Our laboratory customers dry, cure and degas small samples under vacuum and now share one large floor-standing unit.
We want a benchtop vacuum oven that a single user can run beside their own pump; we expect to sell 500 a year.

1. Room: with the shelf out, the chamber takes a fixture 180 x 180 x 250 mm. The shelf carries 4 kg of loose dishes or 150 mm wafers.
2. Heat: samples are held anywhere from 60 to 120 °C. The user can slow the heating for materials that foam, and reads the temperature inside without opening the door.
3. Vacuum: 5 mbar with the customer's 50 litre/min pump. Walls and window bear full vacuum when hot, with a factor of 1.5.
4. Gases: air, nitrogen and water vapour only. Venting must be gentle enough not to blow powder about, yet the user can open the gas path fully within 20 seconds. No bore that gas flows through is under 3.5 mm.
5. Pump and gas hoses have a 1/4 inch (6.35 mm) bore. Their connections must be told apart at a glance.
6. The vacuum reading, 0 to 30 inHg, stays live with both hoses shut off.
7. Door: a clear view at least 150 mm square; opens 120° or more; once vented, opens with 40 N or less. Users change its seal from the front without tools.
8. If purge gas is left running, the chamber relieves itself below 20 mbar over atmosphere.
9. Supply: 120 V from a NEMA 5-15 outlet, 7 A at most, as the pump shares the circuit.
10. If the temperature control sticks on, heating stops before the chamber passes 220 °C. In normal use the cabinet's top and sides stay under 60 °C.
11. Size, door shut and cord aside: within 550 wide, 550 deep and 450 mm high. Mass 35 kg at most, for a two-person lift.

## Design

**What the atmosphere does to a box**

Full vacuum sets the structure. On a mouth 203 mm square it presses with 0.1013 × 203² = 4.2 kN, and every wall takes the same pressure while hot. Heating, by contrast, needs only a few hundred watts. So I settle the chamber and window first and fit the rest round them.

**A square chamber, and its price**

A cylinder resists pressure with much thinner sheet. To pass a 180 mm square fixture, though, it needs a 255 mm bore. Flange, window and cabinet then grow, and its curved wall gives no flat seat for heaters, cut-outs or a shelf. I choose a square chamber, 203 x 203 x 305 mm inside.

Flat walls must be thick. Taking no help from the ends, a wall strip 208 mm long between corner centres sees pL²/12 = 365 N·mm per mm of width. In 5 mm sheet that is 88 MPa, or 90 with the wall's own compression. Stainless 304 yields at about 140 MPa at 150 °C, so this strip's factor is 1.56. That leaves out sheet tolerance and the extra stress inside a tight bend. In 3 mm sheet the same moment gives 243 MPa, which fails even cold.

Two folded halves are butt welded into a tube. Their seams lie 75 mm from the middle of the side walls, where bending is only about 25 MPa. A 5 mm back plate and a 9 mm flange close the ends. The flange is faced and grooved after welding, because welding would pull a finished face out of flat.

**A window that finds its own seat**

A metal door with a glazed port needs a second vacuum seal. I let one tempered pane, 235 x 250 x 12 mm, close the mouth itself. Supported on a 211 mm square it sees 0.287 × 0.1013 × 211² / 12² = 9 MPa. That is generous, as tempered glass is rated at 120 MPa; I keep the margin because the glass will be scratched in use and faces the operator.

A pane fixed rigidly in the door would seal only if the hinge were set exactly. Instead the pane sits in two cushioned stainless rails that float on four springs. Each spring is about 1.3 N/mm and is compressed 7 mm, so together they press with about 37 N. That settles the glass on a thin silicone lip. As the pump pulls, the pane moves in by about 1.5 mm, the lip folds, and a thicker ridge takes the load to the flange. The rails have 2.5 mm of inward travel, so door and hinge stay out of the load path.

The same float relieves purge gas. The lip lets go after 1 mm of outward travel, when the springs push 42 N; over the lip's 227 mm square that is about 8 mbar. The rails stop at 2 mm.

The gasket's foot is 0.4 mm oversize in a dovetail 6.2 mm wide at its mouth. It goes in by thumb from the front.

**Shutting and swinging the door**

A latch could clamp the door, but nothing needs clamping once the pump runs. Two 25 N magnets at the free edge are enough: about the hinge they hold 50 × 264 = 13,200 N·mm against the springs' 37 × 139 = 5,100. Hinged on the left, the door opens away from controls and hoses, and stops against the cover's front edge at 164°.

**Spreading heat through poor conductors**

Stainless steel spreads heat badly. Two 300 W mica heaters, 100 x 270 mm, would leave hot patches on the bare walls. Each therefore sits on a 3 mm sheet of soft aluminium folded over one side wall and half of the roof and floor. That sheet carries heat sideways nearly nine times as well as the 5 mm wall. A 2 mm stainless brace and six nuts press each heater flat. The load is 300 W / 270 cm² = 1.1 W/cm².

An electronic controller with a probe at the sample would hold temperature more closely, but needs wires through the vacuum wall. I use a capillary thermostat with its bulb on the right spreader, and an energy regulator in series to slow the heating. A thermometer clipped under the shelf's front edge shows what the sample region really does.

Each heater has its own cut-out, opening at 180 °C. A one-shot thermal fuse on the right spreader cuts the supply to both at 216 °C; it does not sense the left side. Should the left cut-out weld shut while the thermostat is stuck, that fuse alone would not stop the left heater. So a second 216 °C fuse sits on the left spreader, in series after the first, and cuts the left heater, at the price of one more hole in the insulation.

Slabs of 25 mm ceramic fibre board surround the chamber, held by two quick-release bands and two rear standoffs. The chamber stands on two thin stainless supports with laminate pads under them. A gusset fixes the front one; the rear one bends as the chamber grows by about 0.5 mm between them.

**Controls beside the chamber**

A row above the door would sit in rising warm air, and a row below would raise the chamber. I put the controls in a bay about 110 mm wide to the right of the insulation.

**Letting gas in slowly**

A ball valve opens too abruptly for powders. I use two brass needle valves with a 4 mm seat, a 0.75 mm pitch and eight turns of travel. The first quarter turn frees about 0.8 mm², 6% of the bore. A PTFE packing seals each stem and holds its setting. The gauge is teed into the chamber side of the release valve, so it reads with both valves shut. The pump's barb is nickel-plated brass; the gas barb is white acetal.

**Making 500 a year**

- Cabinet, door, shelf, spreaders and brackets are laser cut and folded. This asks for one fold radius per piece, and holes clear of bends.
- Valve bodies, stems, barbs and port stubs are turned. Drillings stay straight, and each valve's seat and stem thread are cut in one chucking.
- Knobs and gasket are compression moulded, with draft on the knobs and the gasket's parting line off its sealing face.
- Insulation is sawn from slab and drilled, so every piece is flat.
- The handle is sawn from a profile and milled.

Pane, heaters, thermostat, regulator, cut-outs, gauge, thermometer, magnets, tube fittings and fasteners are bought.

**Order of assembly**

1. Weld the chamber with its stubs, supports and studs; face and groove the flange.
2. Fit spreaders, heaters, cut-outs and floor insulation.
3. Fit feet, magnets and supply parts to the chassis, then bring in the chamber.
4. Fit controls, then the remaining insulation and its bands.
5. Fit valves, barbs and gauge, then the lines and the wiring.
6. Fit gasket and shelf; hang the door.
7. Add knobs, cover and back panel.

**Check against the brief**

1. Room: met. The chamber is 203 x 203 x 305 mm and the shelf 193 x 290 mm. With 40 N at mid-span, carried by only 100 mm of its length, the shelf sees about 28 MPa; its alloy yields at well over 100 MPa even at 150 °C.
2. Heat: to be tested. The thermostat spans 50 to 150 °C at its bulb, but the sample runs at least 10 K cooler; I estimate 132 °C at the shelf at the top setting. The user must set by the thermometer, not the dial. Slower heating and inside reading: met.
3. Vacuum: 5 mbar to be tested with a leak check. Strength: met in the glass, at 120 / 9 = 13. In the hot chamber corners 1.5 isn't shown: they need a plate calculation with bends, ends and the thinnest sheet. At 200 °C, with the thermostat stuck, the corners fall to about 1.4. That miss stays open: 6 mm walls would cure it, but bring the oven to 35.4 kg, so 0.4 kg must be saved elsewhere, for instance with an 8 mm pane. The buyer has yet to say whether 1.5 must hold in this fault.
4. Gases and valves: met on opening, at eight turns or about 10 seconds, and on bores, at 4 mm. The materials they touch suit all three gases. Gentle venting to be tested with powder.
5. Hoses: met. The barbs are 7.4 mm over their ridges for a 6.35 mm bore, one bright metal and one white.
6. Live vacuum reading: met, by a 0 to 30 inHg gauge on the chamber side of both valves.
7. Door: view, swing and seal met; pull to be tested. The view is 178 mm square and the swing 164°. By calculation the pull is (50 × 264 − 37 × 139) / 257 = 31 N at the magnets' rated force; a lip that sticks would add to it. The seal changes by hand.
8. Relief: about 8 mbar by calculation; to be tested, since the soft lip may stick. If it does, it must be coated or narrowed.
9. Supply: met, 600 / 120 = 5 A of the 7 allowed.
10. Overheating and cabinet temperature: to be tested. I estimate walls under 200 °C with the thermostat stuck. The cabinet's temperature has still to be worked out from its heat loss.
11. Size: met, at 462 wide over the screw heads, 484 deep from handle to cord gland, and 385 mm high. Mass: met, at 33.4 kg. The flat chamber walls alone weigh nearly 10 kg, and with a cover of 1.2 mm steel the oven would reach 36.3 kg, 1.3 kg too much. An 8 mm pane would return only 0.6 kg, so I keep the thicker glass and make the cover, 0.533 m², of 1.5 mm aluminium. That saves 0.533 × (1.2 × 7.85 − 1.5 × 2.7) = 2.9 kg, but costs more and needs an aluminium earth stud.

design.py (build123d, millimetres) builds the pieces and their assembly, and ends with product, the parts list, where each made piece names the folder of its shop programs. Its other words: bodies: what moves as one, the first standing still; joins: how the copies of a body hold; joints: a tree, each at 0 in the pose drawn; after: joints that move first; holds_by: the pair that keeps a setting, or hand, or load; stops: copies that meet at the end of a range; springs: their two ends; cables: drawn only; order: each copy with the way it comes from, and how far; show: about six seconds of the product at work; along: threaded on before the wire is fixed; in_place: wound, tied or threaded where it sits; yearly: how many are made in a year; spec: the ratings, loads, sizes and flows of such a product; harnesses: wires and cables with their ends, holds and runs, cut to length. Part 1 of 3:

FILE: design.py
"""Benchtop vacuum oven, 0.45 cu ft, 120 V 600 W. The front panel's face is y = 0."""
from math import asin, atan2, ceil, cos, degrees, hypot, radians, tan

from build123d import *


# Cabinet
WIDTH, HEIGHT = 452, 367
DEPTH, SILL, LIP, SKIRT = 400, 54, 18, 22
T, COVER_T, BACK_T, BEND_R = 1.5, 1.5, 1.2, 1.5
COVER_W = WIDTH + 1.2  # inside: it drops over the coated chassis with play
HOOD_TOP, HOOD_FOOT = 38, 24
FOOT_D, FOOT_H, FOOT_X, FOOT_Y = 18, 16, 202, 23
SOLE_D, SOLE_T = 15, 2
FLOOR = FOOT_H + T
CLEAR = {2.5: 2.9, 3: 3.4, 4: 4.5, 5: 5.5}
PITCH = {2.5: 0.45, 3: 0.5, 4: 0.7, 5: 0.8}
PILOT, STUD_HOLE = 2.8, 5
COLLAR = {3: 0.8, 4: 1}  # how high a weld stud's collar is
STAY_REACH, STAY_LAP, INSET = 260, 40, 4
PLATE_T, PLATE_W, PLATE_H = 4, 68, 300  # behind the hinge
VENT_L, VENT_W, VENT_PITCH, VENTS = 40, 4, 12, 8
GRILLES = [(s * 150, z) for z in (110, 310) for s in (-1, 1)]
FEET = [(s * FOOT_X, y) for y in (FOOT_Y, DEPTH - FOOT_Y) for s in (-1, 1)]
SIDE_SCREWS = [(y, 13) for y in (60, DEPTH - 60)]
BACK_SCREWS = [(s * x, z) for x, z in ((150, SILL - 8), (WIDTH / 2 - 11, 205), (150, HEIGHT - 11)) for s in (-1, 1)]

# Chamber
CX, CZ = -34.5, 201.5
ROOM, ROOM_DEPTH = 203, 305
WALL, ROOM_R, SEAM = 5, 5, 75  # 90 MPa in the corners under full vacuum
FLANGE, FLANGE_Y, FLANGE_T, FLANGE_GAP = 229, -4, 9, 2  # faced and grooved after welding
GROOVE_AT, GROOVE_W, GROOVE_DEPTH, GROOVE_ANGLE = 6, 6.2, 4, 76  # the gasket's dovetail, from the chamber's wall
UNDERCUT, DOVETAIL_L = GROOVE_DEPTH / tan(radians(GROOVE_ANGLE)), ROOM - 2 * ROOM_R
BACK_Y = FLANGE_Y + ROOM_DEPTH + WALL
SHELL = ROOM + 2 * WALL
GASKET_T, GASKET_GRIP, RIDGE_H, GASKET_H, SQUEEZE = 2, 0.4, 4.5, 6, 1
SUPPORT_T, SUPPORT_W, SUPPORT_NECK, SUPPORT_RIB, SUPPORT_FOOT, SUPPORT_YS, GUSSET_L = 2, 354, 150, 26, 45, (40, 255), 100
PAD, PAD_T, PAD_X, PAD_Y = 22, 3, 165, 16
SUPPORT_H = CZ - SHELL / 2 - FLOOR - PAD_T
STUBS = [(70, -79), (20, -49)]  # vacuum and release, from the chamber's middle
STUB_D, STUB_L, STUB_SPIGOT = 14, 26, 10

# Heaters and insulation; on a side wall, places are (across from its middle, y)
SPREADER_T, SPREADER_YS, SPREADER_GAP, EDGE_STUD_YS, WIDE_WASHER_T = 3, (12, 298), 9, (26, 160, 235), 1.5
HEATER_W, HEATER_L, HEATER_T, HEATER_Y, BRACE_T = 100, 270, 4, 155, 2  # 1.1 W/cm2
TAIL_W, TAIL_END, TAB_SPAN = 40, 336, 20
BRACE_STUDS = [(s * 28, HEATER_Y + k * 100) for k in (-1, 0, 1) for s in (-1, 1)]
BULB_D, BULB_L, BULB_Y, BULB_Z, BULB_STUD = 4, 125, 45, 60, 25
CLAMP_T, CLAMP_L, CLAMP_FOOT, CLAMP_TOE, CLAMP_STUDS = 0.5, 120, 7.5, 3, (-35, 35)
CLAMP_Y, CLAMP_Z = BULB_Y + BULB_L / 2, BULB_Z + BULB_STUD
LIMIT_AT, LINK_AT, CUTOUT_SPAN, CUTOUT_HOLE = (-62, 270), (-62, 230), 24, 25
SLAB, AIR, SLAB_Y, SIDE_SLAB_Y, BAND_YS = 25, 15, FLANGE_Y + FLANGE_T + 4, T + PLATE_T + 1, (100, 312)
SLAB_END, SLAB_W, SLAB_H = BACK_Y + SLAB, SHELL + 2 * AIR, SHELL + 2 * SPREADER_T
JACKET_W, JACKET_H = SLAB_W + 2 * SLAB, SLAB_H + 2 * SLAB
SLOT_W, SLOT_YS, POCKET_D, POCKET_DEPTH = 12, [y + SUPPORT_T / 2 for y in SUPPORT_YS], 20.5, 4
BACK_PINS, TAIL_NOTCH = [(s * 65, 30) for s in (1, -1)], AIR - SPREADER_T + 1
NUT_HOLES = {POCKET_D: [(0, y) for y in EDGE_STUD_YS]}
SIDE_HOLES = {CUTOUT_HOLE: [LIMIT_AT, LINK_AT]}
BULB_SIDE_HOLES = {CUTOUT_HOLE: [LIMIT_AT, LINK_AT], SLOT_W: [(-BULB_Z, SIDE_SLAB_Y)]}
BACK_HOLES = {CUTOUT_HOLE: STUBS, SLOT_W: BACK_PINS}

# Shelf and thermometer
SHELF_W, SHELF_H, SHELF_T, SHELF_Y, SHELF_HOLE = ROOM - 2 * ROOM_R, 87, 2, 1, (-22, 20)
SHELF_L = 290
SHELF_Z = CZ - ROOM / 2 + SHELF_H
GLASS_D, GLASS_L = 7, 150
CLIP_T, CLIP_W, CLIP_X, CLIP_Y, CLIP_DROP, CLIP_SEAT, CLIP_SLOPE, RIVET_D = 0.2, 8, 53, 10, 8, 3.2, 35, 2.5

# Door
DOOR, DOOR_DEPTH, DOOR_Y, WINDOW = 265, 28, -33.5, 178
PANE_W, PANE_H, PANE_T, PANE_PLAY = 235, 250, 12, 2
HOLDER_T, HOLDER_LIP, HOLDER_EAR, CUSHION_T = 2, 119, 14, 1  # the lip ends outside the gasket
POST_X, POST_Z, POST_D, POST_HEX, POST_HOLE, POST_SLOT = 124, 111, 5, 7, 5.5, 7
FLOAT_IN, FLOAT_OUT = 2.5, 2  # full vacuum draws the pane in by 1.5
SPRING_D, SPRING_WIRE, SPRING_COILS, SPRING_FREE = 10.5, 0.8, 3, 15
PANE_Y = FLANGE_Y - GASKET_H + SQUEEZE - PANE_T
SPRING_L = PANE_Y - CUSHION_T - HOLDER_T - DOOR_Y - T
POST_L = SPRING_L + HOLDER_T + FLOAT_IN
POSTS = [(i * POST_X, k * POST_Z) for k in (-1, 1) for i in (-1, 1)]
HANDLE_X, HANDLE_L, HANDLE_H, HANDLE_BASE, HANDLE_FACE, HANDLE_SLOPE = 117.5, 170, 27, 17, 12, 10
HANDLE_BAR, HANDLE_GAP, HANDLE_R, HANDLE_SCREWS, HANDLE_TAP, HANDLE_DRILL = 8, 130, 5, (-74, 74), 10, 13
HANDLE_EDGE, HANDLE_BEVEL = 1.5, 1
FINGER_EDGE = (HANDLE_FACE + (HANDLE_BASE - HANDLE_FACE) * HANDLE_BAR / HANDLE_H) / 2
CATCH_X, CATCH_ZS, CATCH_L = 124.5, (-45, 45), 25
LEAF_T, PIN_D, PIN_PLAY, CURL, LEAF_ROOT, LEAF_W = 2, 8, 0.3, 300, 7, 21
SWAGE, SWAGE_ANGLE = 0.6, 20  # sets the door clear of the frame's knuckles
HINGE_L, HINGE_Z, KNUCKLE, FIRST_KNUCKLE, KNUCKLE_GAP = 254, 73, 50.8, 20.5, 0.8
KNUCKLE_R = (PIN_D + PIN_PLAY) / 2 + LEAF_T
HINGE_X, HINGE_Y = CX - DOOR / 2 - KNUCKLE_R - SWAGE, DOOR_Y + KNUCKLE_R
HINGE_SCREWS = [(13, HINGE_L / 2 + k * 85) for k in (-1, 0, 1)]
# The open door's face meets the hood's edge.
HOOD_DX = COVER_W / 2 + HINGE_X
HOOD_DY = HOOD_FOOT + (HOOD_TOP - HOOD_FOOT) * (CZ + DOOR / 2 - FOOT_H) / HEIGHT + HINGE_Y
SWING = round(180 - degrees(asin(KNUCKLE_R / hypot(HOOD_DX, HOOD_DY)) + atan2(HOOD_DY, HOOD_DX)), 1)

# Controls
CONTROL_X, LAMP_Z, STAT_Z, REG_Z = 171, 354.5, 292, 221
STAT_TURN, REG_TURN, SWEEP = -150, -55, 300  # the pointers, anticlockwise from upright, and their travel
SPINDLE_D, SPINDLE_FLAT, SPINDLE_HOLE, CONTROL_SCREWS = 6, 4.6, 10, (-14, 14)  # cooker controls: 6 mm D spindle, two M4
STAT_SPINDLE, REG_SPINDLE, FLAT_L, KNOB_Y = 23, 15, 12, -4
STAT_SCREW_Z, REG_SCREW_Z, SET_SCREW_L, HUB_R, HUB_H, KEY_HOLE = 11.5, 1.5, 8, 9.5, 2, 4.5
BUSH_D, BUSH_L, BUSH_BORE = 14, 7, 6.1
DIAL_D, TRIM_T, TRIM_SEAT, TICK_W, TICK_DEPTH = 73, 1, 0.6, 0.3, 0.3
DIAL_TICKS = [(-60 + 3 * k, 19.5, 22 if k % 5 else 25) for k in range(101)]  # angle, from, to
SKIRT_D, GRIP_D, GRIP_TOP, SKIRT_H, KNOB_H, KNOB_CAP, FLUTES = 38, 22, 18, 8, 21, 15, 36
HEAT_D, HEAT_H, HEAT_FACE, BAR_L, BAR_W, BAR_H, FIN_L, FIN_H = 50, 8, 45, 31, 9, 5, 15, 11
HEAT_TICKS = [(30 * k, 19.5, 21.5) for k in range(12)]
LAMP_D, LAMP_BARREL = 17, 14
LABEL_L, LABEL_W, LABEL_T = 26.5, 7.5, 0.5

# Vacuum circuit; a valve's z is counted forward from the panel's back
GAUGE_X, GAUGE_Z, VALVE_Z, BARB_Z, VALVE_SPAN = 160, 122.5, 96, 59.5, 71
VALVE_XS = (GAUGE_X - VALVE_SPAN / 2, GAUGE_X + VALVE_SPAN / 2)
LABELS = [(CONTROL_X, 339.5), (CONTROL_X, 185)] + [(GAUGE_X + s * 38, 129.5) for s in (-1, 1)]
GAUGE_D, GAUGE_NECK, GAUGE_DEPTH, BLOCK, BLOCK_H, BLOCK_NECK = 43, 8, 21, 25, 11, 8
GAUGE_DIAL = GAUGE_NECK + GAUGE_DEPTH - 4
PIPE_D, PIPE_PITCH, PIPE_CORE, PIPE_TAP, PIPE_DRILL = 9.73, 0.907, 8.8, 9.5, 12
TUBE_D, TUBE_WALL, TUBE_R, SOCKET_D, ORIFICE = 6.35, 0.8, 11, 6.45, 4  # 1/4 inch tube
PORT_D, PORT_PITCH, PORT_L, PORT_DEPTH, PORT_MOUTH = 11.11, 1.058, 12, 8, 8  # 1/4 inch compression port, 7/16-24
PORT_CONE = (PORT_MOUTH - SOCKET_D) / 2 / tan(radians(30))
BODY_HEX, BODY_L, SEAT_Z, SIDE_Z, SIDE_FLOOR = 19, 26, -22, -18, 5
NECK_D, NECK_PITCH, NECK_L, HEXAGON = 14, 1, 12, 17
STEM_D, STEM_THREAD, STEM_PITCH, STEM_THREAD_L, NEEDLE_D, TURNS = 6, 8, 0.75, 8, 5.5, 8
GLAND_D, GLAND_Z, RING_L, RING_BORE = 10, 3, 4, 6.2
THREAD_TOP = GLAND_Z - TURNS * STEM_PITCH
BODY_TAP = THREAD_TOP - STEM_THREAD_L - 2 * STEM_PITCH
NUT_ROOF, NUT_DEPTH, NUT_TAP, NUT_BORE = 2, 8.5, 7, 6.5
NEEDLE_TIP, CENTRE_D = SEAT_Z - 3, 1.6
WHEEL_Z, WHEEL_SCREW_Z, STEM_END = 18.5, 4, 26.5
WHEEL_D, WHEEL_HUB, WHEEL_FLOOR, WHEEL_H, WHEEL_CAP, SCALLOPS = 35, 7.5, 11, 15.5, 28, 18
BARB_L, BARB_HEX, BARB_THREAD, BARB_ROOT, BARB_D = 29, 6, 10, 6.35, 7.4  # for hose of 1/4 inch bore
SEAL_BORE, SEAL_CORD, SEAL_ROOT, SEAL_SEAT, SEAL_GROOVE = 8, 1.5, 8.4, 10.7, (-1, -3)  # squeezed 23% between barb and socket
SPIGOT_L, SEAL_FLOOR, SEAL_LEAD = 1.3, -1.6, 0.3
TEE_Y, TEE_ARM, LOOP_Y = 95, 8, 375
TEE_TURN = degrees(atan2(GAUGE_Z - VALVE_Z, GAUGE_X - VALVE_XS[1]))
TUBE_STOP = PORT_L - PORT_DEPTH
LINE_Y, STUB_Y = T + BODY_L + TUBE_STOP, BACK_Y + STUB_L + TUBE_STOP
LINK_L, TEE_LINE_L = VALVE_Z - BARB_Z - 2 * SIDE_FLOOR, TEE_Y - TEE_ARM - TUBE_STOP - LINE_Y

# Supply
CORD_X, FUSE_X, ENTRY_Z, CORD_D, CORD_HOLE, FUSE_HOLE = 165, 203, 40, 7.8, 16.2, 12.2
STRIP_X, STRIP_Y, STRIP_PITCH = 160, 305, 8
LEAD_CLIP_D, LOOM_CLIP_D, P_CLIP_T, P_CLIP_W, P_CLIP_REACH = 3, 6, 1.2, 10, 11
SILL_CLIP, STAY_CLIP_YS = (104, 48), (180, 80)

SUB = Mode.SUBTRACT


def front(x, z, y=0):
    """A place whose z points to the user and whose y points up."""
    return Pos(x, y, z) * Rot(90, 0, 0)


def rear(x, z, y):
    return Pos(x, y, z) * Rot(-90, 0, 0)


def wall(side):
    """The chamber's left wall (-1), roof (0), right wall (1) or floor (2), z pointing out."""
    return Pos(CX, 0, CZ) * Rot(Y=side * 90) * Pos(Z=SHELL / 2)


def rod(d, z0, z1, mode=Mode.ADD):
    with Locations((0, 0, (z0 + z1) / 2)):
        Cylinder(d / 2, abs(z1 - z0), mode=mode)


def brick(w, h, z0, z1, mode=Mode.ADD):
    with Locations((0, 0, (z0 + z1) / 2)):
        Box(w, h, abs(z1 - z0), mode=mode)


def hexagon(flats, z0, z1):
    with BuildSketch(Plane.XY.offset(z0)) as section:
        RegularPolygon(flats / 2, 6, major_radius=False)
    extrude(section.sketch, z1 - z0)


def turned(*points, mode=Mode.ADD):
    """Revolves an outline of (radius, z)."""
    with BuildSketch(Plane.XZ) as section:
        Polygon(*points, align=None)
    revolve(section.sketch.faces(), Axis.Z, mode=mode)


def relief(d, pitch):
    """Diameter and width of a thread's relief groove."""
    return round(d - 1.4 * pitch, 1), ceil(15 * pitch) / 10


def thread(d, pitch, root, tip, relieved=True):
    """A male thread, chamfered at its tip; at its root it is relieved, or runs out."""
    way = 1 if tip > root else -1
    neck, width = relief(d, pitch)
    start = [(neck / 2, root), (neck / 2, root + way * width), (d / 2, root + way * width)] if relieved else [(d / 2, root)]
    turned((0, root), *start, (d / 2, tip - way * 0.6 * pitch), (d / 2 - 0.6 * pitch, tip), (0, tip))


def tube_port(root, way):
    tip = root + way * PORT_L
    thread(PORT_D, PORT_PITCH, root, tip)
    turned((0, tip), (PORT_MOUTH / 2, tip), (SOCKET_D / 2, tip - way * PORT_CONE),
           (SOCKET_D / 2, tip - way * PORT_DEPTH), (0, tip - way * PORT_DEPTH), mode=SUB)


def folded(plane, points, t, r, start, end):
    """Sheet t thick along a centre line, with bends of inside radius r (or a list of radii), from start to end off the plane."""
    here, *corners = map(Vector, points)
    with BuildSketch(plane.offset(start)) as section:
        with BuildLine(mode=Mode.PRIVATE) as middle:
            for corner, after, radius in zip(corners, corners[1:], r if isinstance(r, list) else [r] * len(corners)):
                a, b = (corner - here).normalized(), (after - corner).normalized()
                setback = (radius + t / 2) * tan(radians(a.get_angle(b) / 2))
                flat = Line(here, corner - a * setback)
                here = corner + b * setback
                TangentArc(flat @ 1, here, tangent=a)
            Line(here, corners[-1])
        for side in (Side.LEFT, Side.RIGHT):
            add(Face(middle.wire().offset_2d(t / 2, side=side)))
    extrude(section.sketch, end - start, dir=plane.z_dir)


def channel(width, t, leg, web):
    """The centre line of a U: outside width, and where the legs end and the web's middle lies."""
    x = (width - t) / 2
    return [(-x, leg), (-x, web), (x, web), (x, leg)]


def curl(r, t, start, angle, length):
    with BuildSketch(Plane.XZ.rotated((0, 0, start))) as section:
        with Locations((r, 0)):
            Rectangle(t, length, align=Align.MIN)
    add(revolve(section.sketch.faces(), Axis.Z, angle, mode=Mode.PRIVATE))


def mouth(outer, inner, z0, z1, mode=Mode.ADD):
    """A square plate or frame whose corners are concentric with the chamber's."""
    with BuildSketch(Plane.XY.offset(z0)) as section:
        RectangleRounded(outer, outer, ROOM_R + (outer - ROOM) / 2)
        if inner:
            RectangleRounded(inner, inner, ROOM_R + (inner - ROOM) / 2, mode=SUB)
    return extrude(section.sketch, z1 - z0, mode=mode)


def pierce(d, places, depth=T):
    with Locations(*places):
        Cylinder(d / 2, 2 * depth, mode=SUB)


def engrave(ticks, top):
    for length in {end - start for _, start, end in ticks}:
        with Locations(*[Rot(Z=a) * Pos((start + end) / 2, 0) for a, start, end in ticks if end - start == length]):
            brick(length, TICK_W, top - TICK_DEPTH, top, SUB)


def swept(points, radius, d, mode=Mode.ADD):
    with BuildLine() as path:
        FilletPolyline(*points, radius=radius)
    with BuildSketch(Plane(path.wire() @ 0, z_dir=path.wire() % 0)) as section:
        Circle(d / 2)
    sweep(section.sketch, path.wire(), mode=mode)


def make_ring(outer, inner, length):
    with BuildPart() as ring:
        rod(outer, 0, length)
        if inner:
            rod(inner, 0, length, SUB)
    return ring.part


# ---- Cabinet

def make_chassis():
    """Front panel, floor and rear sill, folded from one blank."""
    bend, m = T + BEND_R, T / 2
    with BuildPart() as chassis:
        folded(Plane.YZ, [(LIP, HEIGHT - m), (m, HEIGHT - m), (m, m), (DEPTH - m, m), (DEPTH - m, SILL)],
               T, BEND_R, bend - WIDTH / 2, WIDTH / 2 - bend)
        folded(Plane.XY, channel(WIDTH, T, LIP, m), T, BEND_R, bend, HEIGHT - bend)
        folded(Plane.XZ, channel(WIDTH, T, SKIRT, m), T, BEND_R, bend - DEPTH, -LIP - 1)
        with Locations((0, 0, -FOOT_H)):
            add(front(CX, CZ) * mouth(FLANGE + 2 * FLANGE_GAP, 0, -T, 0, Mode.PRIVATE), mode=SUB)
            pierce(LAMP_BARREL + 0.2, [front(CONTROL_X, LAMP_Z)])
            pierce(SPINDLE_HOLE, [front(CONTROL_X, z) for z in (STAT_Z, REG_Z)])
            pierce(CLEAR[4], [front(CONTROL_X, STAT_Z + s) for s in CONTROL_SCREWS]
                   + [front(CONTROL_X + s, REG_Z) for s in CONTROL_SCREWS] + [front(CX + CATCH_X, CZ + z) for z in CATCH_ZS])
            pierce(NECK_D + 0.3, [front(x, z) for x in VALVE_XS for z in (VALVE_Z, BARB_Z)] + [front(GAUGE_X, GAUGE_Z)])
            pierce(CLEAR[4], [front(HINGE_X + x, HINGE_Z + z) for x, z in HINGE_SCREWS])
            pierce(CORD_HOLE, [rear(CORD_X, ENTRY_Z, DEPTH)])
            pierce(FUSE_HOLE, [rear(FUSE_X, ENTRY_Z, DEPTH)])
            pierce(CLEAR[4], [rear(*SILL_CLIP, DEPTH)])
        pierce(PILOT, [rear(x, z, DEPTH) for x, z in BACK_SCREWS])
        pierce(CLEAR[5], FEET + [(CX + s * PAD_X, y + PAD_Y) for y in SUPPORT_YS for s in (-1, 1)])
        pierce(CLEAR[2.5], [(STRIP_X + s * STRIP_PITCH, STRIP_Y) for s in (-1, 1)])
        pierce(PILOT, [Pos(s * WIDTH / 2, y, z) * Rot(Y=90) for y, z in SIDE_SCREWS for s in (-1, 1)])
    return chassis.part


def make_stay():  # braces the front panel on the floor's skirt
    with BuildPart() as stay:
        with BuildSketch():
            Polygon((STAY_REACH - STAY_LAP, INSET), (STAY_REACH, INSET), (INSET, STAY_REACH), (INSET, STAY_REACH - STAY_LAP), align=None)
        extrude(amount=T)
    return stay.part


def make_hinge_plate():
    with BuildPart() as plate:
        with Locations((INSET + (PLATE_W - WIDTH) / 2 - HINGE_X, HINGE_L / 2)):
            brick(PLATE_W, PLATE_H, 0, PLATE_T)
        pierce(4, HINGE_SCREWS, PLATE_T)
    return plate.part


def make_cover():
    t, side, top = COVER_T, COVER_W / 2 - BEND_R - 0.5, HEIGHT - BEND_R
    with BuildPart() as cover:
        folded(Plane.XZ, channel(COVER_W + 2 * t, t, 0, HEIGHT + t / 2), t, BEND_R, t + BEND_R - DEPTH, HOOD_TOP)
        with BuildSketch(Plane.YZ):  # the hood's slant
            Polygon((-HOOD_TOP, top), (-HOOD_TOP, 0), (-HOOD_FOOT, 0), align=None)
        extrude(amount=WIDTH, both=True, mode=SUB)
        # Flanges for the back panel
        folded(Plane.YZ, [(DEPTH - LIP, HEIGHT + t / 2), (DEPTH - t / 2, HEIGHT + t / 2), (DEPTH - t / 2, HEIGHT - LIP)], t, BEND_R, -side, side)
        for s in (-1, 1):
            x = s * (COVER_W + t) / 2
            folded(Plane.XY, [(x, DEPTH - LIP), (x, DEPTH - t / 2), (s * (WIDTH / 2 - LIP), DEPTH - t / 2)], t, BEND_R, SILL + 1, HEIGHT - LIP - 1)
            pierce(CLEAR[4], [Pos(x, y, z) * Rot(Y=90) for y, z in SIDE_SCREWS])
        pierce(PILOT, [rear(x, z, DEPTH) for x, z in BACK_SCREWS])
    return cover.part


def make_back_panel():
    with BuildPart() as panel:
        with BuildSketch():
            with Locations((0, HEIGHT)):
                RectangleRounded(WIDTH, HEIGHT - SILL + 15, 3, align=(Align.CENTER, Align.MAX))
            with Locations(*BACK_SCREWS):
                Circle(CLEAR[4] / 2, mode=SUB)
            with Locations(*GRILLES), GridLocations(VENT_PITCH, 0, VENTS, 1):
                SlotOverall(VENT_L, VENT_W, rotation=90, mode=SUB)
        extrude(amount=BACK_T)
    return panel.part


def make_foot():
    with BuildPart() as foot:
        rod(FOOT_D, SOLE_T, FOOT_H)
        chamfer(foot.edges().sort_by(Axis.Z)[0], 1.5)
        rod(5, 0, FOOT_H, SUB)
    return foot.part


# ---- Chamber

def make_chamber_half():
    """Two of these are butt welded into a square tube; the seams are ground flush."""
    m = (ROOM + WALL) / 2
    with BuildPart() as half:
        folded(Plane.XY, [(-m, -SEAM), (-m, -m), (m, -m), (m, SEAM)], WALL, ROOM_R, 0, ROOM_DEPTH - FLANGE_T)
    return half.part


def make_chamber_back():
    with BuildPart() as back:
        mouth(SHELL, 0, 0, WALL)
        pierce(STUB_SPIGOT + 0.2, STUBS, WALL)
    return back.part


def dovetail(width, length, mode=Mode.ADD):
    """Undercut along the four sides of the mouth, and plain round its corners, where the cutter enters."""
    mouth(ROOM + 2 * GROOVE_AT + width, ROOM + 2 * GROOVE_AT - width, -GROOVE_DEPTH, 0, mode)
    with BuildSketch(Plane.XZ) as section:
        with Locations((ROOM / 2 + GROOVE_AT, -GROOVE_DEPTH / 2)):
            Trapezoid(width + 2 * UNDERCUT, GROOVE_DEPTH, GROOVE_ANGLE)
    side = extrude(section.sketch, length / 2, both=True, mode=Mode.PRIVATE)
    with PolarLocations(0, 4):
        add(side, mode=mode)


def flange_blank(stock):
    with BuildPart() as blank:
        mouth(FLANGE, ROOM, -FLANGE_T, stock)
    return blank.part


def make_chamber_flange():
    with BuildPart() as flange:
        add(flange_blank(0))
        dovetail(GROOVE_W, DOVETAIL_L, SUB)
    return flange.part


def make_port_stub():
    with BuildPart() as stub:
        rod(STUB_SPIGOT, -WALL, 0)
        rod(STUB_D, 0, STUB_L)
        tube_port(STUB_L, 1)
        rod(ORIFICE, -WALL, STUB_L + PORT_L, SUB)
    return stub.part


def make_support():
    t = SUPPORT_T
    with BuildPart() as support:
        folded(Plane.YZ, [(t / 2, SUPPORT_H), (t / 2, t / 2), (SUPPORT_FOOT, t / 2)], t, t, -SUPPORT_W / 2, SUPPORT_W / 2)
        with GridLocations(SUPPORT_W + SUPPORT_NECK, 0, 2, 1):
            brick(SUPPORT_W, 4 * t, SUPPORT_RIB, SUPPORT_H, SUB)
        with BuildSketch():  # slots set the flange to the door
            with Locations((-PAD_X, PAD_Y), (PAD_X, PAD_Y)):
                SlotOverall(CLEAR[5] + 1.5, CLEAR[5], rotation=90)
        extrude(amount=t, mode=SUB)
    return support.part


def make_support_gusset():  # fixes the chamber at the front support; the rear one bends as it warms
    t, nick = SUPPORT_T, 4
    with BuildPart() as gusset:
        with BuildSketch():
            Polygon((t, t + nick), (t + nick, t), (SUPPORT_FOOT - t, t), (GUSSET_L, SUPPORT_H), (t + nick, SUPPORT_H), (t, SUPPORT_H - nick), align=None)
        extrude(amount=t)
    return gusset.part


def make_support_pad():
    with BuildPart() as pad:
        brick(PAD, PAD, 0, PAD_T)
        rod(CLEAR[5], 0, PAD_T, SUB)
    return pad.part


def make_gasket():
    """Its foot is wedged in the flange's dovetail. Its thin lip seals under the door's springs; its ridge bears the vacuum."""
    rim, t = (FLANGE - ROOM) / 2 - 1, GASKET_T
    ridge = [(1, t), (2.5, RIDGE_H), (5.5, RIDGE_H), (7, t)]
    lip = [(7.8, t), (rim - 0.8, GASKET_H), (rim, GASKET_H), (9.4, t)]
    with BuildPart() as gasket:
        with BuildSketch(mode=Mode.PRIVATE) as bore:
            RectangleRounded(ROOM, ROOM, ROOM_R)
        with BuildSketch(Plane.XZ.offset(ROOM_R - ROOM / 2)) as section:
            with Locations((ROOM / 2, 0)):
                Polygon((1, 0), *ridge, *lip, (rim, t), (rim, 0), align=None)
        sweep(section.sketch, bore.wire())
        dovetail(GROOVE_W + GASKET_GRIP, DOVETAIL_L - GROOVE_W)
    return gasket.part


def make_heat_spreader():
    """Soft aluminium, drawn down on a side wall and on half the roof and floor; it carries a heater and its sensors."""
    t, (start, end) = SPREADER_T, SPREADER_YS
    with BuildPart() as spreader:
        folded(Plane.XZ, channel(SLAB_H, t, (SPREADER_GAP - SHELL) / 2, t / 2), t, ROOM_R, -end, -start)
        with BuildSketch(Plane.YZ):  # for the supports
            with Locations(*[(y, -SHELL / 2) for y in SLOT_YS]):
                SlotCenterToCenter(SUPPORT_NECK, SLOT_W, rotation=90)
        extrude(amount=SLAB_H, both=True, mode=SUB)
        pierce(STUD_HOLE + 2, BRACE_STUDS + [(-CLAMP_Z, CLAMP_Y + y) for y in CLAMP_STUDS], t)
        pierce(STUD_HOLE + 1, [(x, y + s * CUTOUT_SPAN / 2) for x, y in (LIMIT_AT, LINK_AT) for s in (-1, 1)], t)
    return spreader.part


def make_heater_brace(t=BRACE_T):  # six nuts press it on the heater
    with BuildPart() as brace:
        with BuildSketch():
            with Locations((0, HEATER_Y)):
                RectangleRounded(HEATER_W, HEATER_L, 3)
        extrude(amount=t)
        pierce(STUD_HOLE, BRACE_STUDS, t)
    return brace.part


def make_bulb_clamp():  # a spring strip that presses the bulb on the spreader
    low, high = CLAMP_T / 2, BULB_D + CLAMP_T / 2
    corner = BULB_STUD + (BULB_D + CLAMP_T) / 2 * tan(radians(45 / 2))
    wing = [(-CLAMP_FOOT, low), (CLAMP_FOOT, low), (CLAMP_FOOT + BULB_D, high), (corner, high), (corner + CLAMP_TOE, high - CLAMP_TOE)]
    with BuildPart() as clamp:
        folded(Plane.XZ, wing, CLAMP_T, 4 * CLAMP_T, -CLAMP_L / 2, CLAMP_L / 2)
        pierce(STUD_HOLE, [(0, y) for y in CLAMP_STUDS])
    return clamp.part


def board(left, right, start, end, holes):
    with Locations((left, start)):
        Box(right - left, end - start, SLAB, align=Align.MIN)
    for d, places in holes.items():
        pierce(d, places, SLAB)


def make_top_insulation():
    with BuildPart() as slab:
        board(-SLAB_W / 2, SLAB_W / 2, SLAB_Y, SLAB_END, {})
        with Locations(*[(0, y, POCKET_DEPTH) for y in EDGE_STUD_YS]):  # over the roof's nuts
            rod(POCKET_D, -POCKET_DEPTH, 0, SUB)
            Cone(POCKET_D / 2, 0, 0.3 * POCKET_D, align=(Align.CENTER, Align.CENTER, Align.MIN), mode=SUB)
    return slab.part


def make_side_insulation(holes=SIDE_HOLES):
    """With the bands undone it lifts off, and lays the heater and its cut-out bare."""
    with BuildPart() as slab:
        board(-JACKET_H / 2, JACKET_H / 2, SIDE_SLAB_Y, SLAB_END, holes)
    return slab.part


def make_bulb_side_insulation():
    return make_side_insulation(BULB_SIDE_HOLES)


def make_floor_insulation():
    """One slides in from each side, round the supports and up to the gusset."""
    with BuildPart() as slab:
        board(SUPPORT_T / 2, SLAB_W / 2, SLAB_Y, SLAB_END, NUT_HOLES)
        with BuildSketch():
            with Locations(*[(0, y) for y in SLOT_YS]):
                SlotCenterToCenter(SUPPORT_NECK, SLOT_W)
        extrude(amount=SLAB, mode=SUB)
    return slab.part


def make_back_insulation():
    with BuildPart() as slab:
        board(-SLAB_W / 2, SLAB_W / 2, -SLAB_H / 2, SLAB_H / 2, BACK_HOLES)
        with BuildSketch():  # the heaters' tails come out sideways
            with GridLocations(SLAB_W + SLOT_W, 0, 2, 1):
                RectangleRounded(2 * TAIL_NOTCH + SLOT_W, TAIL_W + SLOT_W, SLOT_W / 2)
        extrude(amount=SLAB, mode=SUB)
    return slab.part


def make_shelf():
    with BuildPart() as shelf:
        folded(Plane.XZ, channel(SHELF_W, SHELF_T, -SHELF_H, -SHELF_T / 2), SHELF_T, SHELF_T, -SHELF_L, 0)
        fillet(shelf.edges().filter_by(Axis.X).group_by(Axis.Z)[0], 4)
        pierce(RIVET_D + 0.1, [(s * CLIP_X, CLIP_Y) for s in (-1, 1)], SHELF_T)
        pierce(CLEAR[3], [SHELF_HOLE], SHELF_T)
    return shelf.part


def make_clip():
    """Two sprung jaws with flared tips hang from the rivet; the thermometer snaps in from below."""
    r, slope = 4 * CLIP_T, radians(CLIP_SLOPE)
    belly = (GLASS_D + CLIP_T - 0.08) / 2 / cos(slope)
    waist = belly - CLIP_SEAT * tan(slope)
    jaw = [(belly, -CLIP_T / 2), (waist, CLIP_SEAT - CLIP_DROP), (belly, -CLIP_DROP), (waist, -CLIP_SEAT - CLIP_DROP), (waist + 1.5, -CLIP_SEAT - CLIP_DROP - 1.5)]
    with BuildPart() as clip:
        folded(Plane.YZ, [(-y, z) for y, z in reversed(jaw)] + jaw, CLIP_T, [r, 3, r, r, r, r, 3, r], -CLIP_W / 2, CLIP_W / 2)
        pierce(RIVET_D + 0.1, [(0, 0)], CLIP_T)
    return clip.part


# ---- Door

def make_door_pan():  # top and bottom lap the sides' ends; these seams are then TIG welded and dressed
    bend, seam = T + BEND_R, 0.2
    side, walls = DOOR / 2 - bend - 4 * seam, channel(DOOR, T, -DOOR_DEPTH, -T / 2)
    with BuildPart() as pan:
        folded(Plane.YZ, walls, T, BEND_R, -DOOR / 2, DOOR / 2)
        with GridLocations(DOOR - bend, 0, 2, 1):
            brick(bend, DOOR - 2 * (bend + seam), -T, 0, SUB)
        folded(Plane.XZ, walls, T, BEND_R, -side, side)
        with GridLocations(DOOR - T, 0, 2, 1):
            brick(T, DOOR - 2 * (T + seam), -DOOR_DEPTH, -bend)
        brick(WINDOW, WINDOW, -T, 0, SUB)
        pierce(CLEAR[4], [(HANDLE_X, z) for z in HANDLE_SCREWS])
    return pan.part


def notch_knuckles(first):
    """Takes away every second knuckle. The door's knuckles rest on the frame's, with play above them."""
    ends = [0] + [FIRST_KNUCKLE + k * KNUCKLE for k in range(5)] + [HINGE_L]
    for low, high in zip(ends[first::2], ends[first + 1::2]):
        brick(2 * LEAF_ROOT, 2 * LEAF_ROOT, low, high + first * KNUCKLE_GAP, SUB)


def make_frame_leaf():
    x, y = -(PIN_D + LEAF_T) / 2, -HINGE_Y - LEAF_T / 2
    with BuildPart() as leaf:
        folded(Plane.XY, [(x, 0), (x, y), (20.5, y)], LEAF_T, BEND_R, 0, HINGE_L)
        curl(PIN_D / 2, LEAF_T, 180, CURL, FIRST_KNUCKLE)  # only the short lowest knuckle grips the pin
        with Locations((PIN_PLAY / 2, 0, FIRST_KNUCKLE + KNUCKLE)):
            curl((PIN_D + PIN_PLAY) / 2, LEAF_T, 180, CURL, 3 * KNUCKLE)
        notch_knuckles(1)
        pierce(CLEAR[4], [front(x, z, y) for x, z in HINGE_SCREWS])
    return leaf.part


def make_door_leaf():
    root, x = Vector(KNUCKLE_R - LEAF_T / 2, 0).rotate(Axis.Z, -SWAGE_ANGLE), KNUCKLE_R + SWAGE - LEAF_T / 2
    with BuildPart() as leaf:
        folded(Plane.XY, [root, (x, root.Y + (x - root.X) / tan(radians(SWAGE_ANGLE))), (x, LEAF_W)], LEAF_T, LEAF_T, 0, HINGE_L)
        curl(KNUCKLE_R - LEAF_T, LEAF_T, -CURL, CURL - SWAGE_ANGLE, HINGE_L)
        notch_knuckles(0)
    return leaf.part


def make_hinge_pin():
    with BuildPart() as pin:
        turned((0, 0), (PIN_D / 2 - 0.8, 0), (PIN_D / 2, 3), (PIN_D / 2, HINGE_L), (0, HINGE_L))
    return pin.part


def handle_section():
    with BuildSketch(mode=Mode.PRIVATE) as section:
        Polygon((-HANDLE_BASE / 2, 0), (HANDLE_BASE / 2, 0), (HANDLE_FACE / 2, HANDLE_H), (-HANDLE_FACE / 2, HANDLE_H), align=None)
        fillet(section.vertices().group_by(Axis.Y)[-1], HANDLE_EDGE)
    return section.face()


def make_handle():
    end = HANDLE_L / 2 - HANDLE_H * tan(radians(HANDLE_SLOPE))
    with BuildPart() as handle:
        extrude(Plane.YZ * handle_section(), HANDLE_L / 2, both=True)
        with BuildSketch(Plane.XZ):
            Polygon((-HANDLE_L / 2, 0), (HANDLE_L / 2, 0), (end, HANDLE_H), (-end, HANDLE_H), align=None)
            RectangleRounded(HANDLE_GAP, 2 * (HANDLE_H - HANDLE_BAR), HANDLE_R, mode=SUB)
        extrude(amount=HANDLE_BASE, both=True, mode=Mode.INTERSECT)
        with BuildSketch(Plane.YZ):  # the edges that the fingers pull on
            with Locations(*[(s * FINGER_EDGE, HANDLE_H - HANDLE_BAR) for s in (-1, 1)]):
                RegularPolygon(HANDLE_BEVEL, 4)
        extrude(amount=HANDLE_GAP / 2 - HANDLE_R, both=True, mode=SUB)
        with Locations(*[(x, 0) for x in HANDLE_SCREWS]):
            rod(4, 0, HANDLE_TAP, SUB)
            rod(4 - PITCH[4], 0, HANDLE_DRILL, SUB)
    return handle.part


def make_pane_post():  # screws on a weld stud
    with BuildPart() as post:
        hexagon(POST_HEX, COLLAR[3], SPRING_L - FLOAT_OUT)
        rod(POST_D, COLLAR[3], POST_L)
        Hole(3 / 2)
    return post.part


def cradle(t, lining, reach):
    """A channel along a whole edge of the pane, closed by a tab at each end; its front leg ends at y = reach."""
    x, y = (PANE_W + PANE_PLAY) / 2 + lining, (PANE_H + PANE_PLAY + t) / 2 + lining
    near, far, r = -lining - t / 2, PANE_T + lining + t / 2, 1 + lining
    folded(Plane.YZ, [(reach, near), (y, near), (y, far), (HOLDER_LIP, far)], t, r, r + 1 - x, x - r - 1)
    folded(Plane.XY, channel(2 * (x + t), t, HOLDER_LIP, y), t, r, 1, PANE_T - 1)


def make_pane_holder():  # one carries the pane's lower edge, one takes its upper; their ears slide on the posts
    with BuildPart() as holder:
        cradle(HOLDER_T, CUSHION_T, POST_Z)
        with Locations((0, POST_Z)):
            brick(2 * (POST_X + HOLDER_T) + POST_SLOT, HOLDER_EAR, -CUSHION_T - HOLDER_T, -CUSHION_T)
        with BuildSketch():
            with Locations((POST_X, POST_Z)):
                Circle(POST_HOLE / 2)
            with Locations((-POST_X, POST_Z)):
                SlotOverall(POST_SLOT, POST_HOLE)
        extrude(amount=-CUSHION_T - HOLDER_T, mode=SUB)
    return holder.part


def make_pane_spring():
    return make_ring(SPRING_D, SPRING_D - 2 * SPRING_WIRE, SPRING_L)


# ---- Knobs and trim

def make_dial_plate():
    with BuildPart() as dial:
        add(make_ring(DIAL_D, SPINDLE_HOLE, TRIM_T))
        pierce(CLEAR[4], [(0, s) for s in CONTROL_SCREWS])
        engrave(DIAL_TICKS, TRIM_T)
    return dial.part


def make_knob_bush():
    with BuildPart() as bush:
        Cylinder(BUSH_D / 2, BUSH_L)
        Hole(BUSH_BORE / 2)
        with Locations(rear(0, 0, 0)):
            rod(4, 0, BUSH_D, SUB)
    return bush.part


def spindle_bore(end, screw_z, start=0):
    """Drafted room for the bush and the spindle's end."""
    for r, floor in ((BUSH_D / 2 + 0.1, screw_z + BUSH_L / 2), (SPINDLE_D / 2 + 0.15, end + 0.5)):
        turned((0, start), (r + 0.01 * (floor - start), start), (r, floor), (0, floor), mode=SUB)


def thermostat_moulding():
    r = SKIRT_D / 2
    lean = degrees(atan2((GRIP_D - GRIP_TOP) / 2, KNOB_H - SKIRT_H))
    with BuildPart() as knob:
        turned((0, 0), (r, 0), (r - 0.2, 3), (GRIP_D / 2 + 0.8, SKIRT_H), (GRIP_D / 2, SKIRT_H), (GRIP_TOP / 2, KNOB_H), (0, KNOB_H))
        turned((HUB_R, 0), (r - 2.5, 0), (r - 2.7, 1.5), (GRIP_D / 2, SKIRT_H - 3), (HUB_R + 0.3, SKIRT_H - 3), mode=SUB)
        with BuildSketch(Plane.XY.offset(SKIRT_H)):
            with Locations((GRIP_D / 2 + 0.2, 0)):
                Circle(0.55)
        groove = extrude(amount=KNOB_H, dir=Vector(0, 0, 1).rotate(Axis.Y, -lean), mode=Mode.PRIVATE)
        with PolarLocations(0, FLUTES):
            add(groove, mode=SUB)
        with BuildSketch(Plane.XY.offset(3.5)):  # the pointer
            with Locations((0, r - 3.5)):
                RegularPolygon(1.6, 3, rotation=90)
        extrude(amount=2.6, taper=3)
        rod(KNOB_CAP + 0.3, KNOB_H - TRIM_SEAT, KNOB_H, SUB)
        spindle_bore(STAT_SPINDLE - T + KNOB_Y, STAT_SCREW_Z)
    return knob.part


def make_thermostat_knob():
    with BuildPart() as knob:
        add(thermostat_moulding())
        with Locations(rear(0, STAT_SCREW_Z, 0)):  # for the set screw
            rod(KEY_HOLE, 0, GRIP_D, SUB)
    return knob.part


def heat_moulding():
    r, face = HEAT_D / 2, HEAT_H - TRIM_T
    with BuildPart() as knob:
        turned((0, 0), (r, 0), (r - 0.3, HEAT_H), (0, HEAT_H))
        fillet(knob.edges().sort_by(Axis.Z)[-1], 1.5)
        rod(HEAT_FACE + 0.3, face, HEAT_H, SUB)
        turned((HUB_R, 0), (r - 3, 0), (r - 3.2, face - 2), (HUB_R + 0.2, face - 2), mode=SUB)
        for length, height in ((BAR_L, BAR_H), (FIN_L, FIN_H)):
            with BuildSketch(Plane.XY.offset(face)):
                Rectangle(BAR_W, length)
            extrude(amount=height, taper=4)
        fillet(knob.edges().group_by(Axis.Z)[-1], 0.8)
        rod(2 * HUB_R, -HUB_H, 0)
        spindle_bore(REG_SPINDLE - T + KNOB_Y, REG_SCREW_Z, -HUB_H)
    return knob.part


def make_heat_knob():
    with BuildPart() as knob:
        add(heat_moulding())
        with Locations(rear(0, REG_SCREW_Z, 0)):  # for the set screw and its key
            rod(KEY_HOLE, 0, HEAT_D, SUB)
    return knob.part


def make_heat_knob_face():
    with BuildPart() as face:
        rod(HEAT_FACE, 0, TRIM_T)
        brick(BAR_W + 0.4, BAR_L + 0.4, 0, TRIM_T, SUB)
        engrave(HEAT_TICKS, TRIM_T)
    return face.part


def make_knob_cap():
    return make_ring(KNOB_CAP, 0, TRIM_T)


def make_handwheel_cap():
    return make_ring(WHEEL_CAP, 0, TRIM_T)


def make_label():
    with BuildPart() as label:
        brick(LABEL_L, LABEL_W, 0, LABEL_T)
    return label.part


def handwheel_moulding():
    r = WHEEL_D / 2
    with BuildPart() as wheel:
        turned((0, 0), (HUB_R, 0), (HUB_R + 0.5, WHEEL_HUB), (r, WHEEL_HUB), (r - 0.3, WHEEL_H), (0, WHEEL_H))
        fillet(wheel.edges().sort_by(Axis.Z)[-1], 2)
        with Locations((0, 0, (WHEEL_HUB + WHEEL_H) / 2)), PolarLocations(r + 0.3, SCALLOPS, 10):
            Cone(1.5, 1.8, WHEEL_H - WHEEL_HUB, mode=SUB)
        turned((0, WHEEL_FLOOR), (12, WHEEL_FLOOR), (12.3, WHEEL_H), (0, WHEEL_H), mode=SUB)  # cored under the cap
        rod(WHEEL_CAP + 0.3, WHEEL_H - TRIM_SEAT, WHEEL_H, SUB)
        spindle_bore(STEM_END - WHEEL_Z, WHEEL_SCREW_Z)
    return wheel.part


def make_handwheel():
    with BuildPart() as wheel:
        add(handwheel_moulding())
        with Locations(rear(0, WHEEL_SCREW_Z, 0)):  # for the set screw
            rod(KEY_HOLE, 0, WHEEL_D, SUB)
    return wheel.part


# ---- Valves and lines

def side_port():
    """The socket for the link tube, toward +y."""
    with BuildPart(mode=Mode.PRIVATE) as drill:
        rod(ORIFICE, 0, BODY_HEX)
        turned((0, SIDE_FLOOR - 0.3 * SOCKET_D), (SOCKET_D / 2, SIDE_FLOOR), (SOCKET_D / 2, BODY_HEX), (0, BODY_HEX))
    add(rear(0, SIDE_Z, 0) * drill.part, mode=SUB)


def make_valve_body():
    with BuildPart() as body:
        hexagon(BODY_HEX, -BODY_L, 0)
        thread(NECK_D, NECK_PITCH, 0, NECK_L, relieved=False)  # its plain root centres it in the panel
        tube_port(-BODY_L, -1)
        for d, floor in ((GLAND_D, GLAND_Z), (STEM_THREAD, BODY_TAP), (STEM_THREAD - STEM_PITCH, SEAT_Z), (ORIFICE, -BODY_L - PORT_L)):
            rod(d, floor, NECK_L, SUB)
        side_port()
    return body.part


def make_valve_stem():
    with BuildPart() as stem:
        rod(STEM_THREAD, THREAD_TOP - STEM_THREAD_L, THREAD_TOP)
        chamfer(stem.edges().sort_by(Axis.Z)[0], 0.5)
        turned((0, NEEDLE_TIP), (ORIFICE / 2 - 1, NEEDLE_TIP), (NEEDLE_D / 2, SEAT_Z + 1.5 * (NEEDLE_D - ORIFICE)),
               (NEEDLE_D / 2, THREAD_TOP), (0, THREAD_TOP))  # the needle, sloped 1 in 3
        rod(STEM_D, THREAD_TOP, STEM_END)
        with Locations((0, SPINDLE_FLAT)):
            brick(STEM_D, STEM_D, WHEEL_Z, STEM_END, SUB)
        turned((0, STEM_END), (CENTRE_D / 2, STEM_END), (0, STEM_END - CENTRE_D / 2 / tan(radians(30))), mode=SUB)
    return stem.part


def make_packing():
    return make_ring(GLAND_D, STEM_D, RING_L)


def make_packing_washer():
    return make_ring(GLAND_D - 0.1, RING_BORE, RING_L)


def make_packing_nut():
    with BuildPart() as nut:
        hexagon(HEXAGON, -NUT_DEPTH, NUT_ROOF)
        for d, top in ((NECK_D, NUT_TAP - NUT_DEPTH), (NECK_D - NECK_PITCH, 0), (NUT_BORE, NUT_ROOF)):
            rod(d, -NUT_DEPTH, top, SUB)
    return nut.part


def make_barb_socket():
    r = SEAL_SEAT / 2
    with BuildPart() as socket:
        hexagon(BODY_HEX, -BODY_L, 0)
        rod(NECK_D - 0.2, 0, SPIGOT_L)  # centres it in the panel
        turned((0, SEAL_FLOOR), (r, SEAL_FLOOR), (r, SPIGOT_L - SEAL_LEAD / tan(radians(30))), (r + SEAL_LEAD, SPIGOT_L), (0, SPIGOT_L), mode=SUB)
        rod(PIPE_D, -PIPE_TAP, 0, SUB)
        rod(PIPE_CORE, -PIPE_DRILL, 0, SUB)
        rod(STEM_THREAD - STEM_PITCH, SEAT_Z, 0, SUB)
        side_port()
    return socket.part


def make_vacuum_barb(ridges=3, length=4.5):
    root, crest = BARB_ROOT / 2, BARB_D / 2
    with BuildPart() as barb:
        hexagon(HEXAGON, 0, BARB_HEX)
        rod(SEAL_SEAT - 0.2, SEAL_GROOVE[0], 0)
        rod(SEAL_ROOT, *SEAL_GROOVE)
        thread(PIPE_D, PIPE_PITCH, SEAL_GROOVE[1], -BARB_THREAD, relieved=False)
        turned((0, BARB_HEX), (8, BARB_HEX), (8, BARB_HEX + 1), (root + 1, BARB_HEX + 2), (root, BARB_HEX + 8), (root, BARB_L), (0, BARB_L))
        for k in range(ridges):
            tip = BARB_L - k * length
            turned((root, tip), (crest, tip - length + 1), (root, tip - length))
        rod(ORIFICE, -BARB_THREAD, BARB_L, SUB)
    return barb.part


def make_release_barb():
    return make_vacuum_barb(ridges=1, length=8)


def make_gauge_block():
    with BuildPart() as block:
        brick(BLOCK, BLOCK, 0, BLOCK_H)
        thread(NECK_D, NECK_PITCH, 0, -BLOCK_NECK, relieved=False)
        tube_port(-BLOCK_NECK, -1)
        for d, depth in ((PIPE_D, PIPE_TAP), (PIPE_CORE, PIPE_DRILL), (ORIFICE, BLOCK_H + BLOCK_NECK + PORT_L)):
            rod(d, BLOCK_H - depth, BLOCK_H, SUB)
    return block.part


TEE = front(VALVE_XS[1], VALVE_Z, TEE_Y) * Rot(Z=TEE_TURN)
TEE_PORTS = [Rot(X=0), Rot(Y=90), Rot(X=180)]  # to the valve, the gauge and the chamber


def loop(x, y, stub):
    """The corners of a line that runs back from a valve and round to its stub."""
    u, w = CX + stub[0] - x, CZ + stub[1] - VALVE_Z
    return [(0, 0, 0), (0, LOOP_Y - y, 0), (u, LOOP_Y - y, w), (u, STUB_Y - y, w)]


RELEASE_Y, GAUGE_Y = TEE_Y + TEE_ARM + TUBE_STOP, BLOCK_NECK + TUBE_STOP
VACUUM_LINE = loop(VALVE_XS[0], LINE_Y, STUBS[0])
RELEASE_LINE = loop(VALVE_XS[1], RELEASE_Y, STUBS[1])
GAUGE_LINE = [(0, 0, 0), (0, TEE_Y - GAUGE_Y, 0), tuple((TEE * Pos(X=TEE_ARM + TUBE_STOP)).position - (GAUGE_X, GAUGE_Y, GAUGE_Z))]


def make_line(corners):
    with BuildPart() as line:
        swept(corners, TUBE_R, TUBE_D)
        swept(corners, TUBE_R, TUBE_D - 2 * TUBE_WALL, SUB)
    return line.part


def make_vacuum_line():
    return make_line(VACUUM_LINE)


def make_release_line():
    return make_line(RELEASE_LINE)


def make_gauge_line():
    return make_line(GAUGE_LINE)


def make_tee_line():
    return make_ring(TUBE_D, TUBE_D - 2 * TUBE_WALL, TEE_LINE_L)


def make_link_tube():
    return make_ring(TUBE_D, TUBE_D - 2 * TUBE_WALL, LINK_L)


# ---- Bought parts

def make_screw(d, length, head, height):
    with BuildPart() as screw:
        rod(head, 0, height)
        fillet(screw.edges().sort_by(Axis.Z)[-1], 0.6 * height)
        rod(d, -length, 0)
    return screw.part

def make_rivet():
    grip = SHELF_T + CLIP_T
    with BuildPart() as rivet:
        with Locations((0, 0, -0.86)):
            Sphere(2.36)
        split(bisect_by=Plane.XY)
        rod(RIVET_D, -grip, 0)
        mirror(about=Plane.XY.offset(-grip / 2))
    return rivet.part


def make_nut(d, flats, height):
    with BuildPart() as nut:
        hexagon(flats, 0, height)
        rod(d, 0, height, SUB)
    return nut.part


def make_lock_nut(d, flats, height, top):
    with BuildPart() as nut:
        hexagon(flats, 0, height)
        rod(flats - 0.5, 0, top)
        Hole(d / 2)
    return nut.part


def make_stepped(*steps, bore=0):
    """A round part from its (diameter, from, to)."""
    with BuildPart() as part:
        for step in steps:
            rod(*step)
        if bore:
            Hole(bore / 2)
    return part.part


def make_pane():
    with BuildPart() as pane:
        brick(PANE_W, PANE_H, 0, PANE_T)
        chamfer(pane.edges(), 1)
    return pane.part


def make_pane_cushion():
    with BuildPart() as cushion:
        cradle(CUSHION_T, 0, HOLDER_LIP)
    return cushion.part


def make_thermometer():
    with BuildPart() as glass:
        Cylinder(GLASS_D / 2, GLASS_L)
        fillet(glass.edges().filter_by(GeomType.CIRCLE), 3)
        with Locations(*[(-GLASS_D / 2, 0, 3 * k) for k in range(-15, 16)]):
            Box(0.6, GLASS_D, TICK_W, mode=SUB)
    return glass.part


def make_compression_nut():
    with BuildPart() as nut:
        hexagon(14, 4, PORT_L + 5)
        rod(PORT_D, 0, PORT_L + 1.5, SUB)
        turned((0, PORT_L - PORT_CONE), (SOCKET_D / 2, PORT_L - PORT_CONE), (PORT_MOUTH / 2, PORT_L), (PORT_MOUTH / 2, PORT_L + 2), (0, PORT_L + 2))  # its sleeve
        Hole(TUBE_D / 2)
    return nut.part


def make_tee():
    with BuildPart() as port:
        tube_port(TEE_ARM, 1)
    with BuildPart() as tee:
        Box(2 * TEE_ARM, 13, 2 * TEE_ARM)
        with Locations(*TEE_PORTS):
            add(port.part)
            rod(4.8, -2.4, TEE_ARM + PORT_L, SUB)
    return tee.part


def make_gauge_stem():
    with BuildPart() as stem:
        brick(14, 14, 0, GAUGE_NECK)
        rod(PIPE_D, -8, 0)
        rod(4, -10, 0)
        rod(2, -10, 0, SUB)
    return stem.part


def make_gauge_case():
    top = GAUGE_NECK + GAUGE_DEPTH
    with BuildPart() as case:
        rod(GAUGE_D, GAUGE_NECK, top)
        fillet(case.edges().filter_by(GeomType.CIRCLE), 1.2)
        rod(GAUGE_D - 5, GAUGE_DIAL, top, SUB)
    return case.part


def make_gauge_dial():
    with BuildPart() as dial:
        rod(GAUGE_D - 5, 0, 0.5)
        engrave([(6 * k, 16.5 if k % 5 else 15, 18) for k in range(31)], 0.5)
        with Locations((-3.7, -8), (3.7, -8)):
            rod(2.6, 0.5, 1)  # the dial's screws
    return dial.part


def make_gauge_pointer():
    with BuildPart() as pointer:
        with BuildSketch(Plane.XY.offset(1.2)):
            Polygon((-7, -1.1), (17, -0.15), (17, 0.15), (-7, 1.1), align=None)
        extrude(amount=0.5)
        rod(4.5, 0.6, 2)
    return pointer.part


def make_thermostat():
    with BuildPart() as body:
        brick(44, 36, -27, 0)
        fillet(body.edges().filter_by(Axis.Z), 3)
        rod(24, -30, -27)
        with Locations((-10, -23), (10, -23)):
            brick(6.3, 10, -21.4, -20.6)
        pierce(4, [(x, 0) for x in CONTROL_SCREWS], 6.5)
        rod(SPINDLE_D + 0.2, -4.2, 0, SUB)
    return body.part


def make_bulb():
    """Capillary and bulb, from the thermostat's back; the spare length is coiled."""
    x, z = CX + (SHELL + BULB_D) / 2 + SPREADER_T - CONTROL_X, CZ + BULB_Z - STAT_Z
    bay, gap = CX + JACKET_W / 2 + AIR - CONTROL_X, SLAB_Y + 1
    with BuildPart() as bulb:
        coil = [(bay + 8 - k, y, z - drop) for k, (y, drop) in enumerate(2 * [(45, 0), (45, 85), (160, 85), (160, 0)])]
        swept([(0, T + 30, 0), (0, 45, 0), (0, 45, z), *coil, (bay, gap, z), (x, gap, z), (x, BULB_Y + 1, z)], 6, 1.5)
        with Locations(rear(0, 0, T + 30)):
            rod(8, 0, 3)  # the diaphragm's stud
        with Locations(rear(x, z, BULB_Y)):
            rod(BULB_D, 0, BULB_L)
    return bulb.part


REG_TABS = {"L1": (-10, -15), "L2": (10, -15), "H1": (-10, 15), "H2": (10, 15), "P": (0, 3)}


def make_regulator():
    with BuildPart() as body:
        brick(40, 46, -32, 0)
        fillet(body.edges().filter_by(Axis.Z), 3)
        rod(9, 0, 2)
        with Locations(*REG_TABS.values()):
            brick(6.3, 0.8, -40, -32)
        pierce(4, [(x, 0) for x in CONTROL_SCREWS], 8.5)
        rod(SPINDLE_D + 0.2, -4.2, 2, SUB)
    return body.part


def make_spindle(length):
    with BuildPart() as spindle:
        rod(SPINDLE_D, -4, length)
        with Locations((0, SPINDLE_FLAT)):
            brick(SPINDLE_D, SPINDLE_D, length - FLAT_L, length, SUB)
    return spindle.part


def make_lamp():
    with BuildPart() as lamp:
        rod(LAMP_D, 0, 1.5)
        rod(LAMP_BARREL, -28, 0)
        rod(11, -3, 1.5, SUB)
        with GridLocations(8, 0, 2, 1):
            brick(0.8, 4.8, -35, -28)
    return lamp.part


def make_lamp_lens():
    with BuildPart() as lens:
        rod(LAMP_D - 1.5, 1.5, 5.5)
        fillet(lens.edges().sort_by(Axis.Z)[-1], 3.5)
        rod(11, -3, 1.5)
    return lens.part
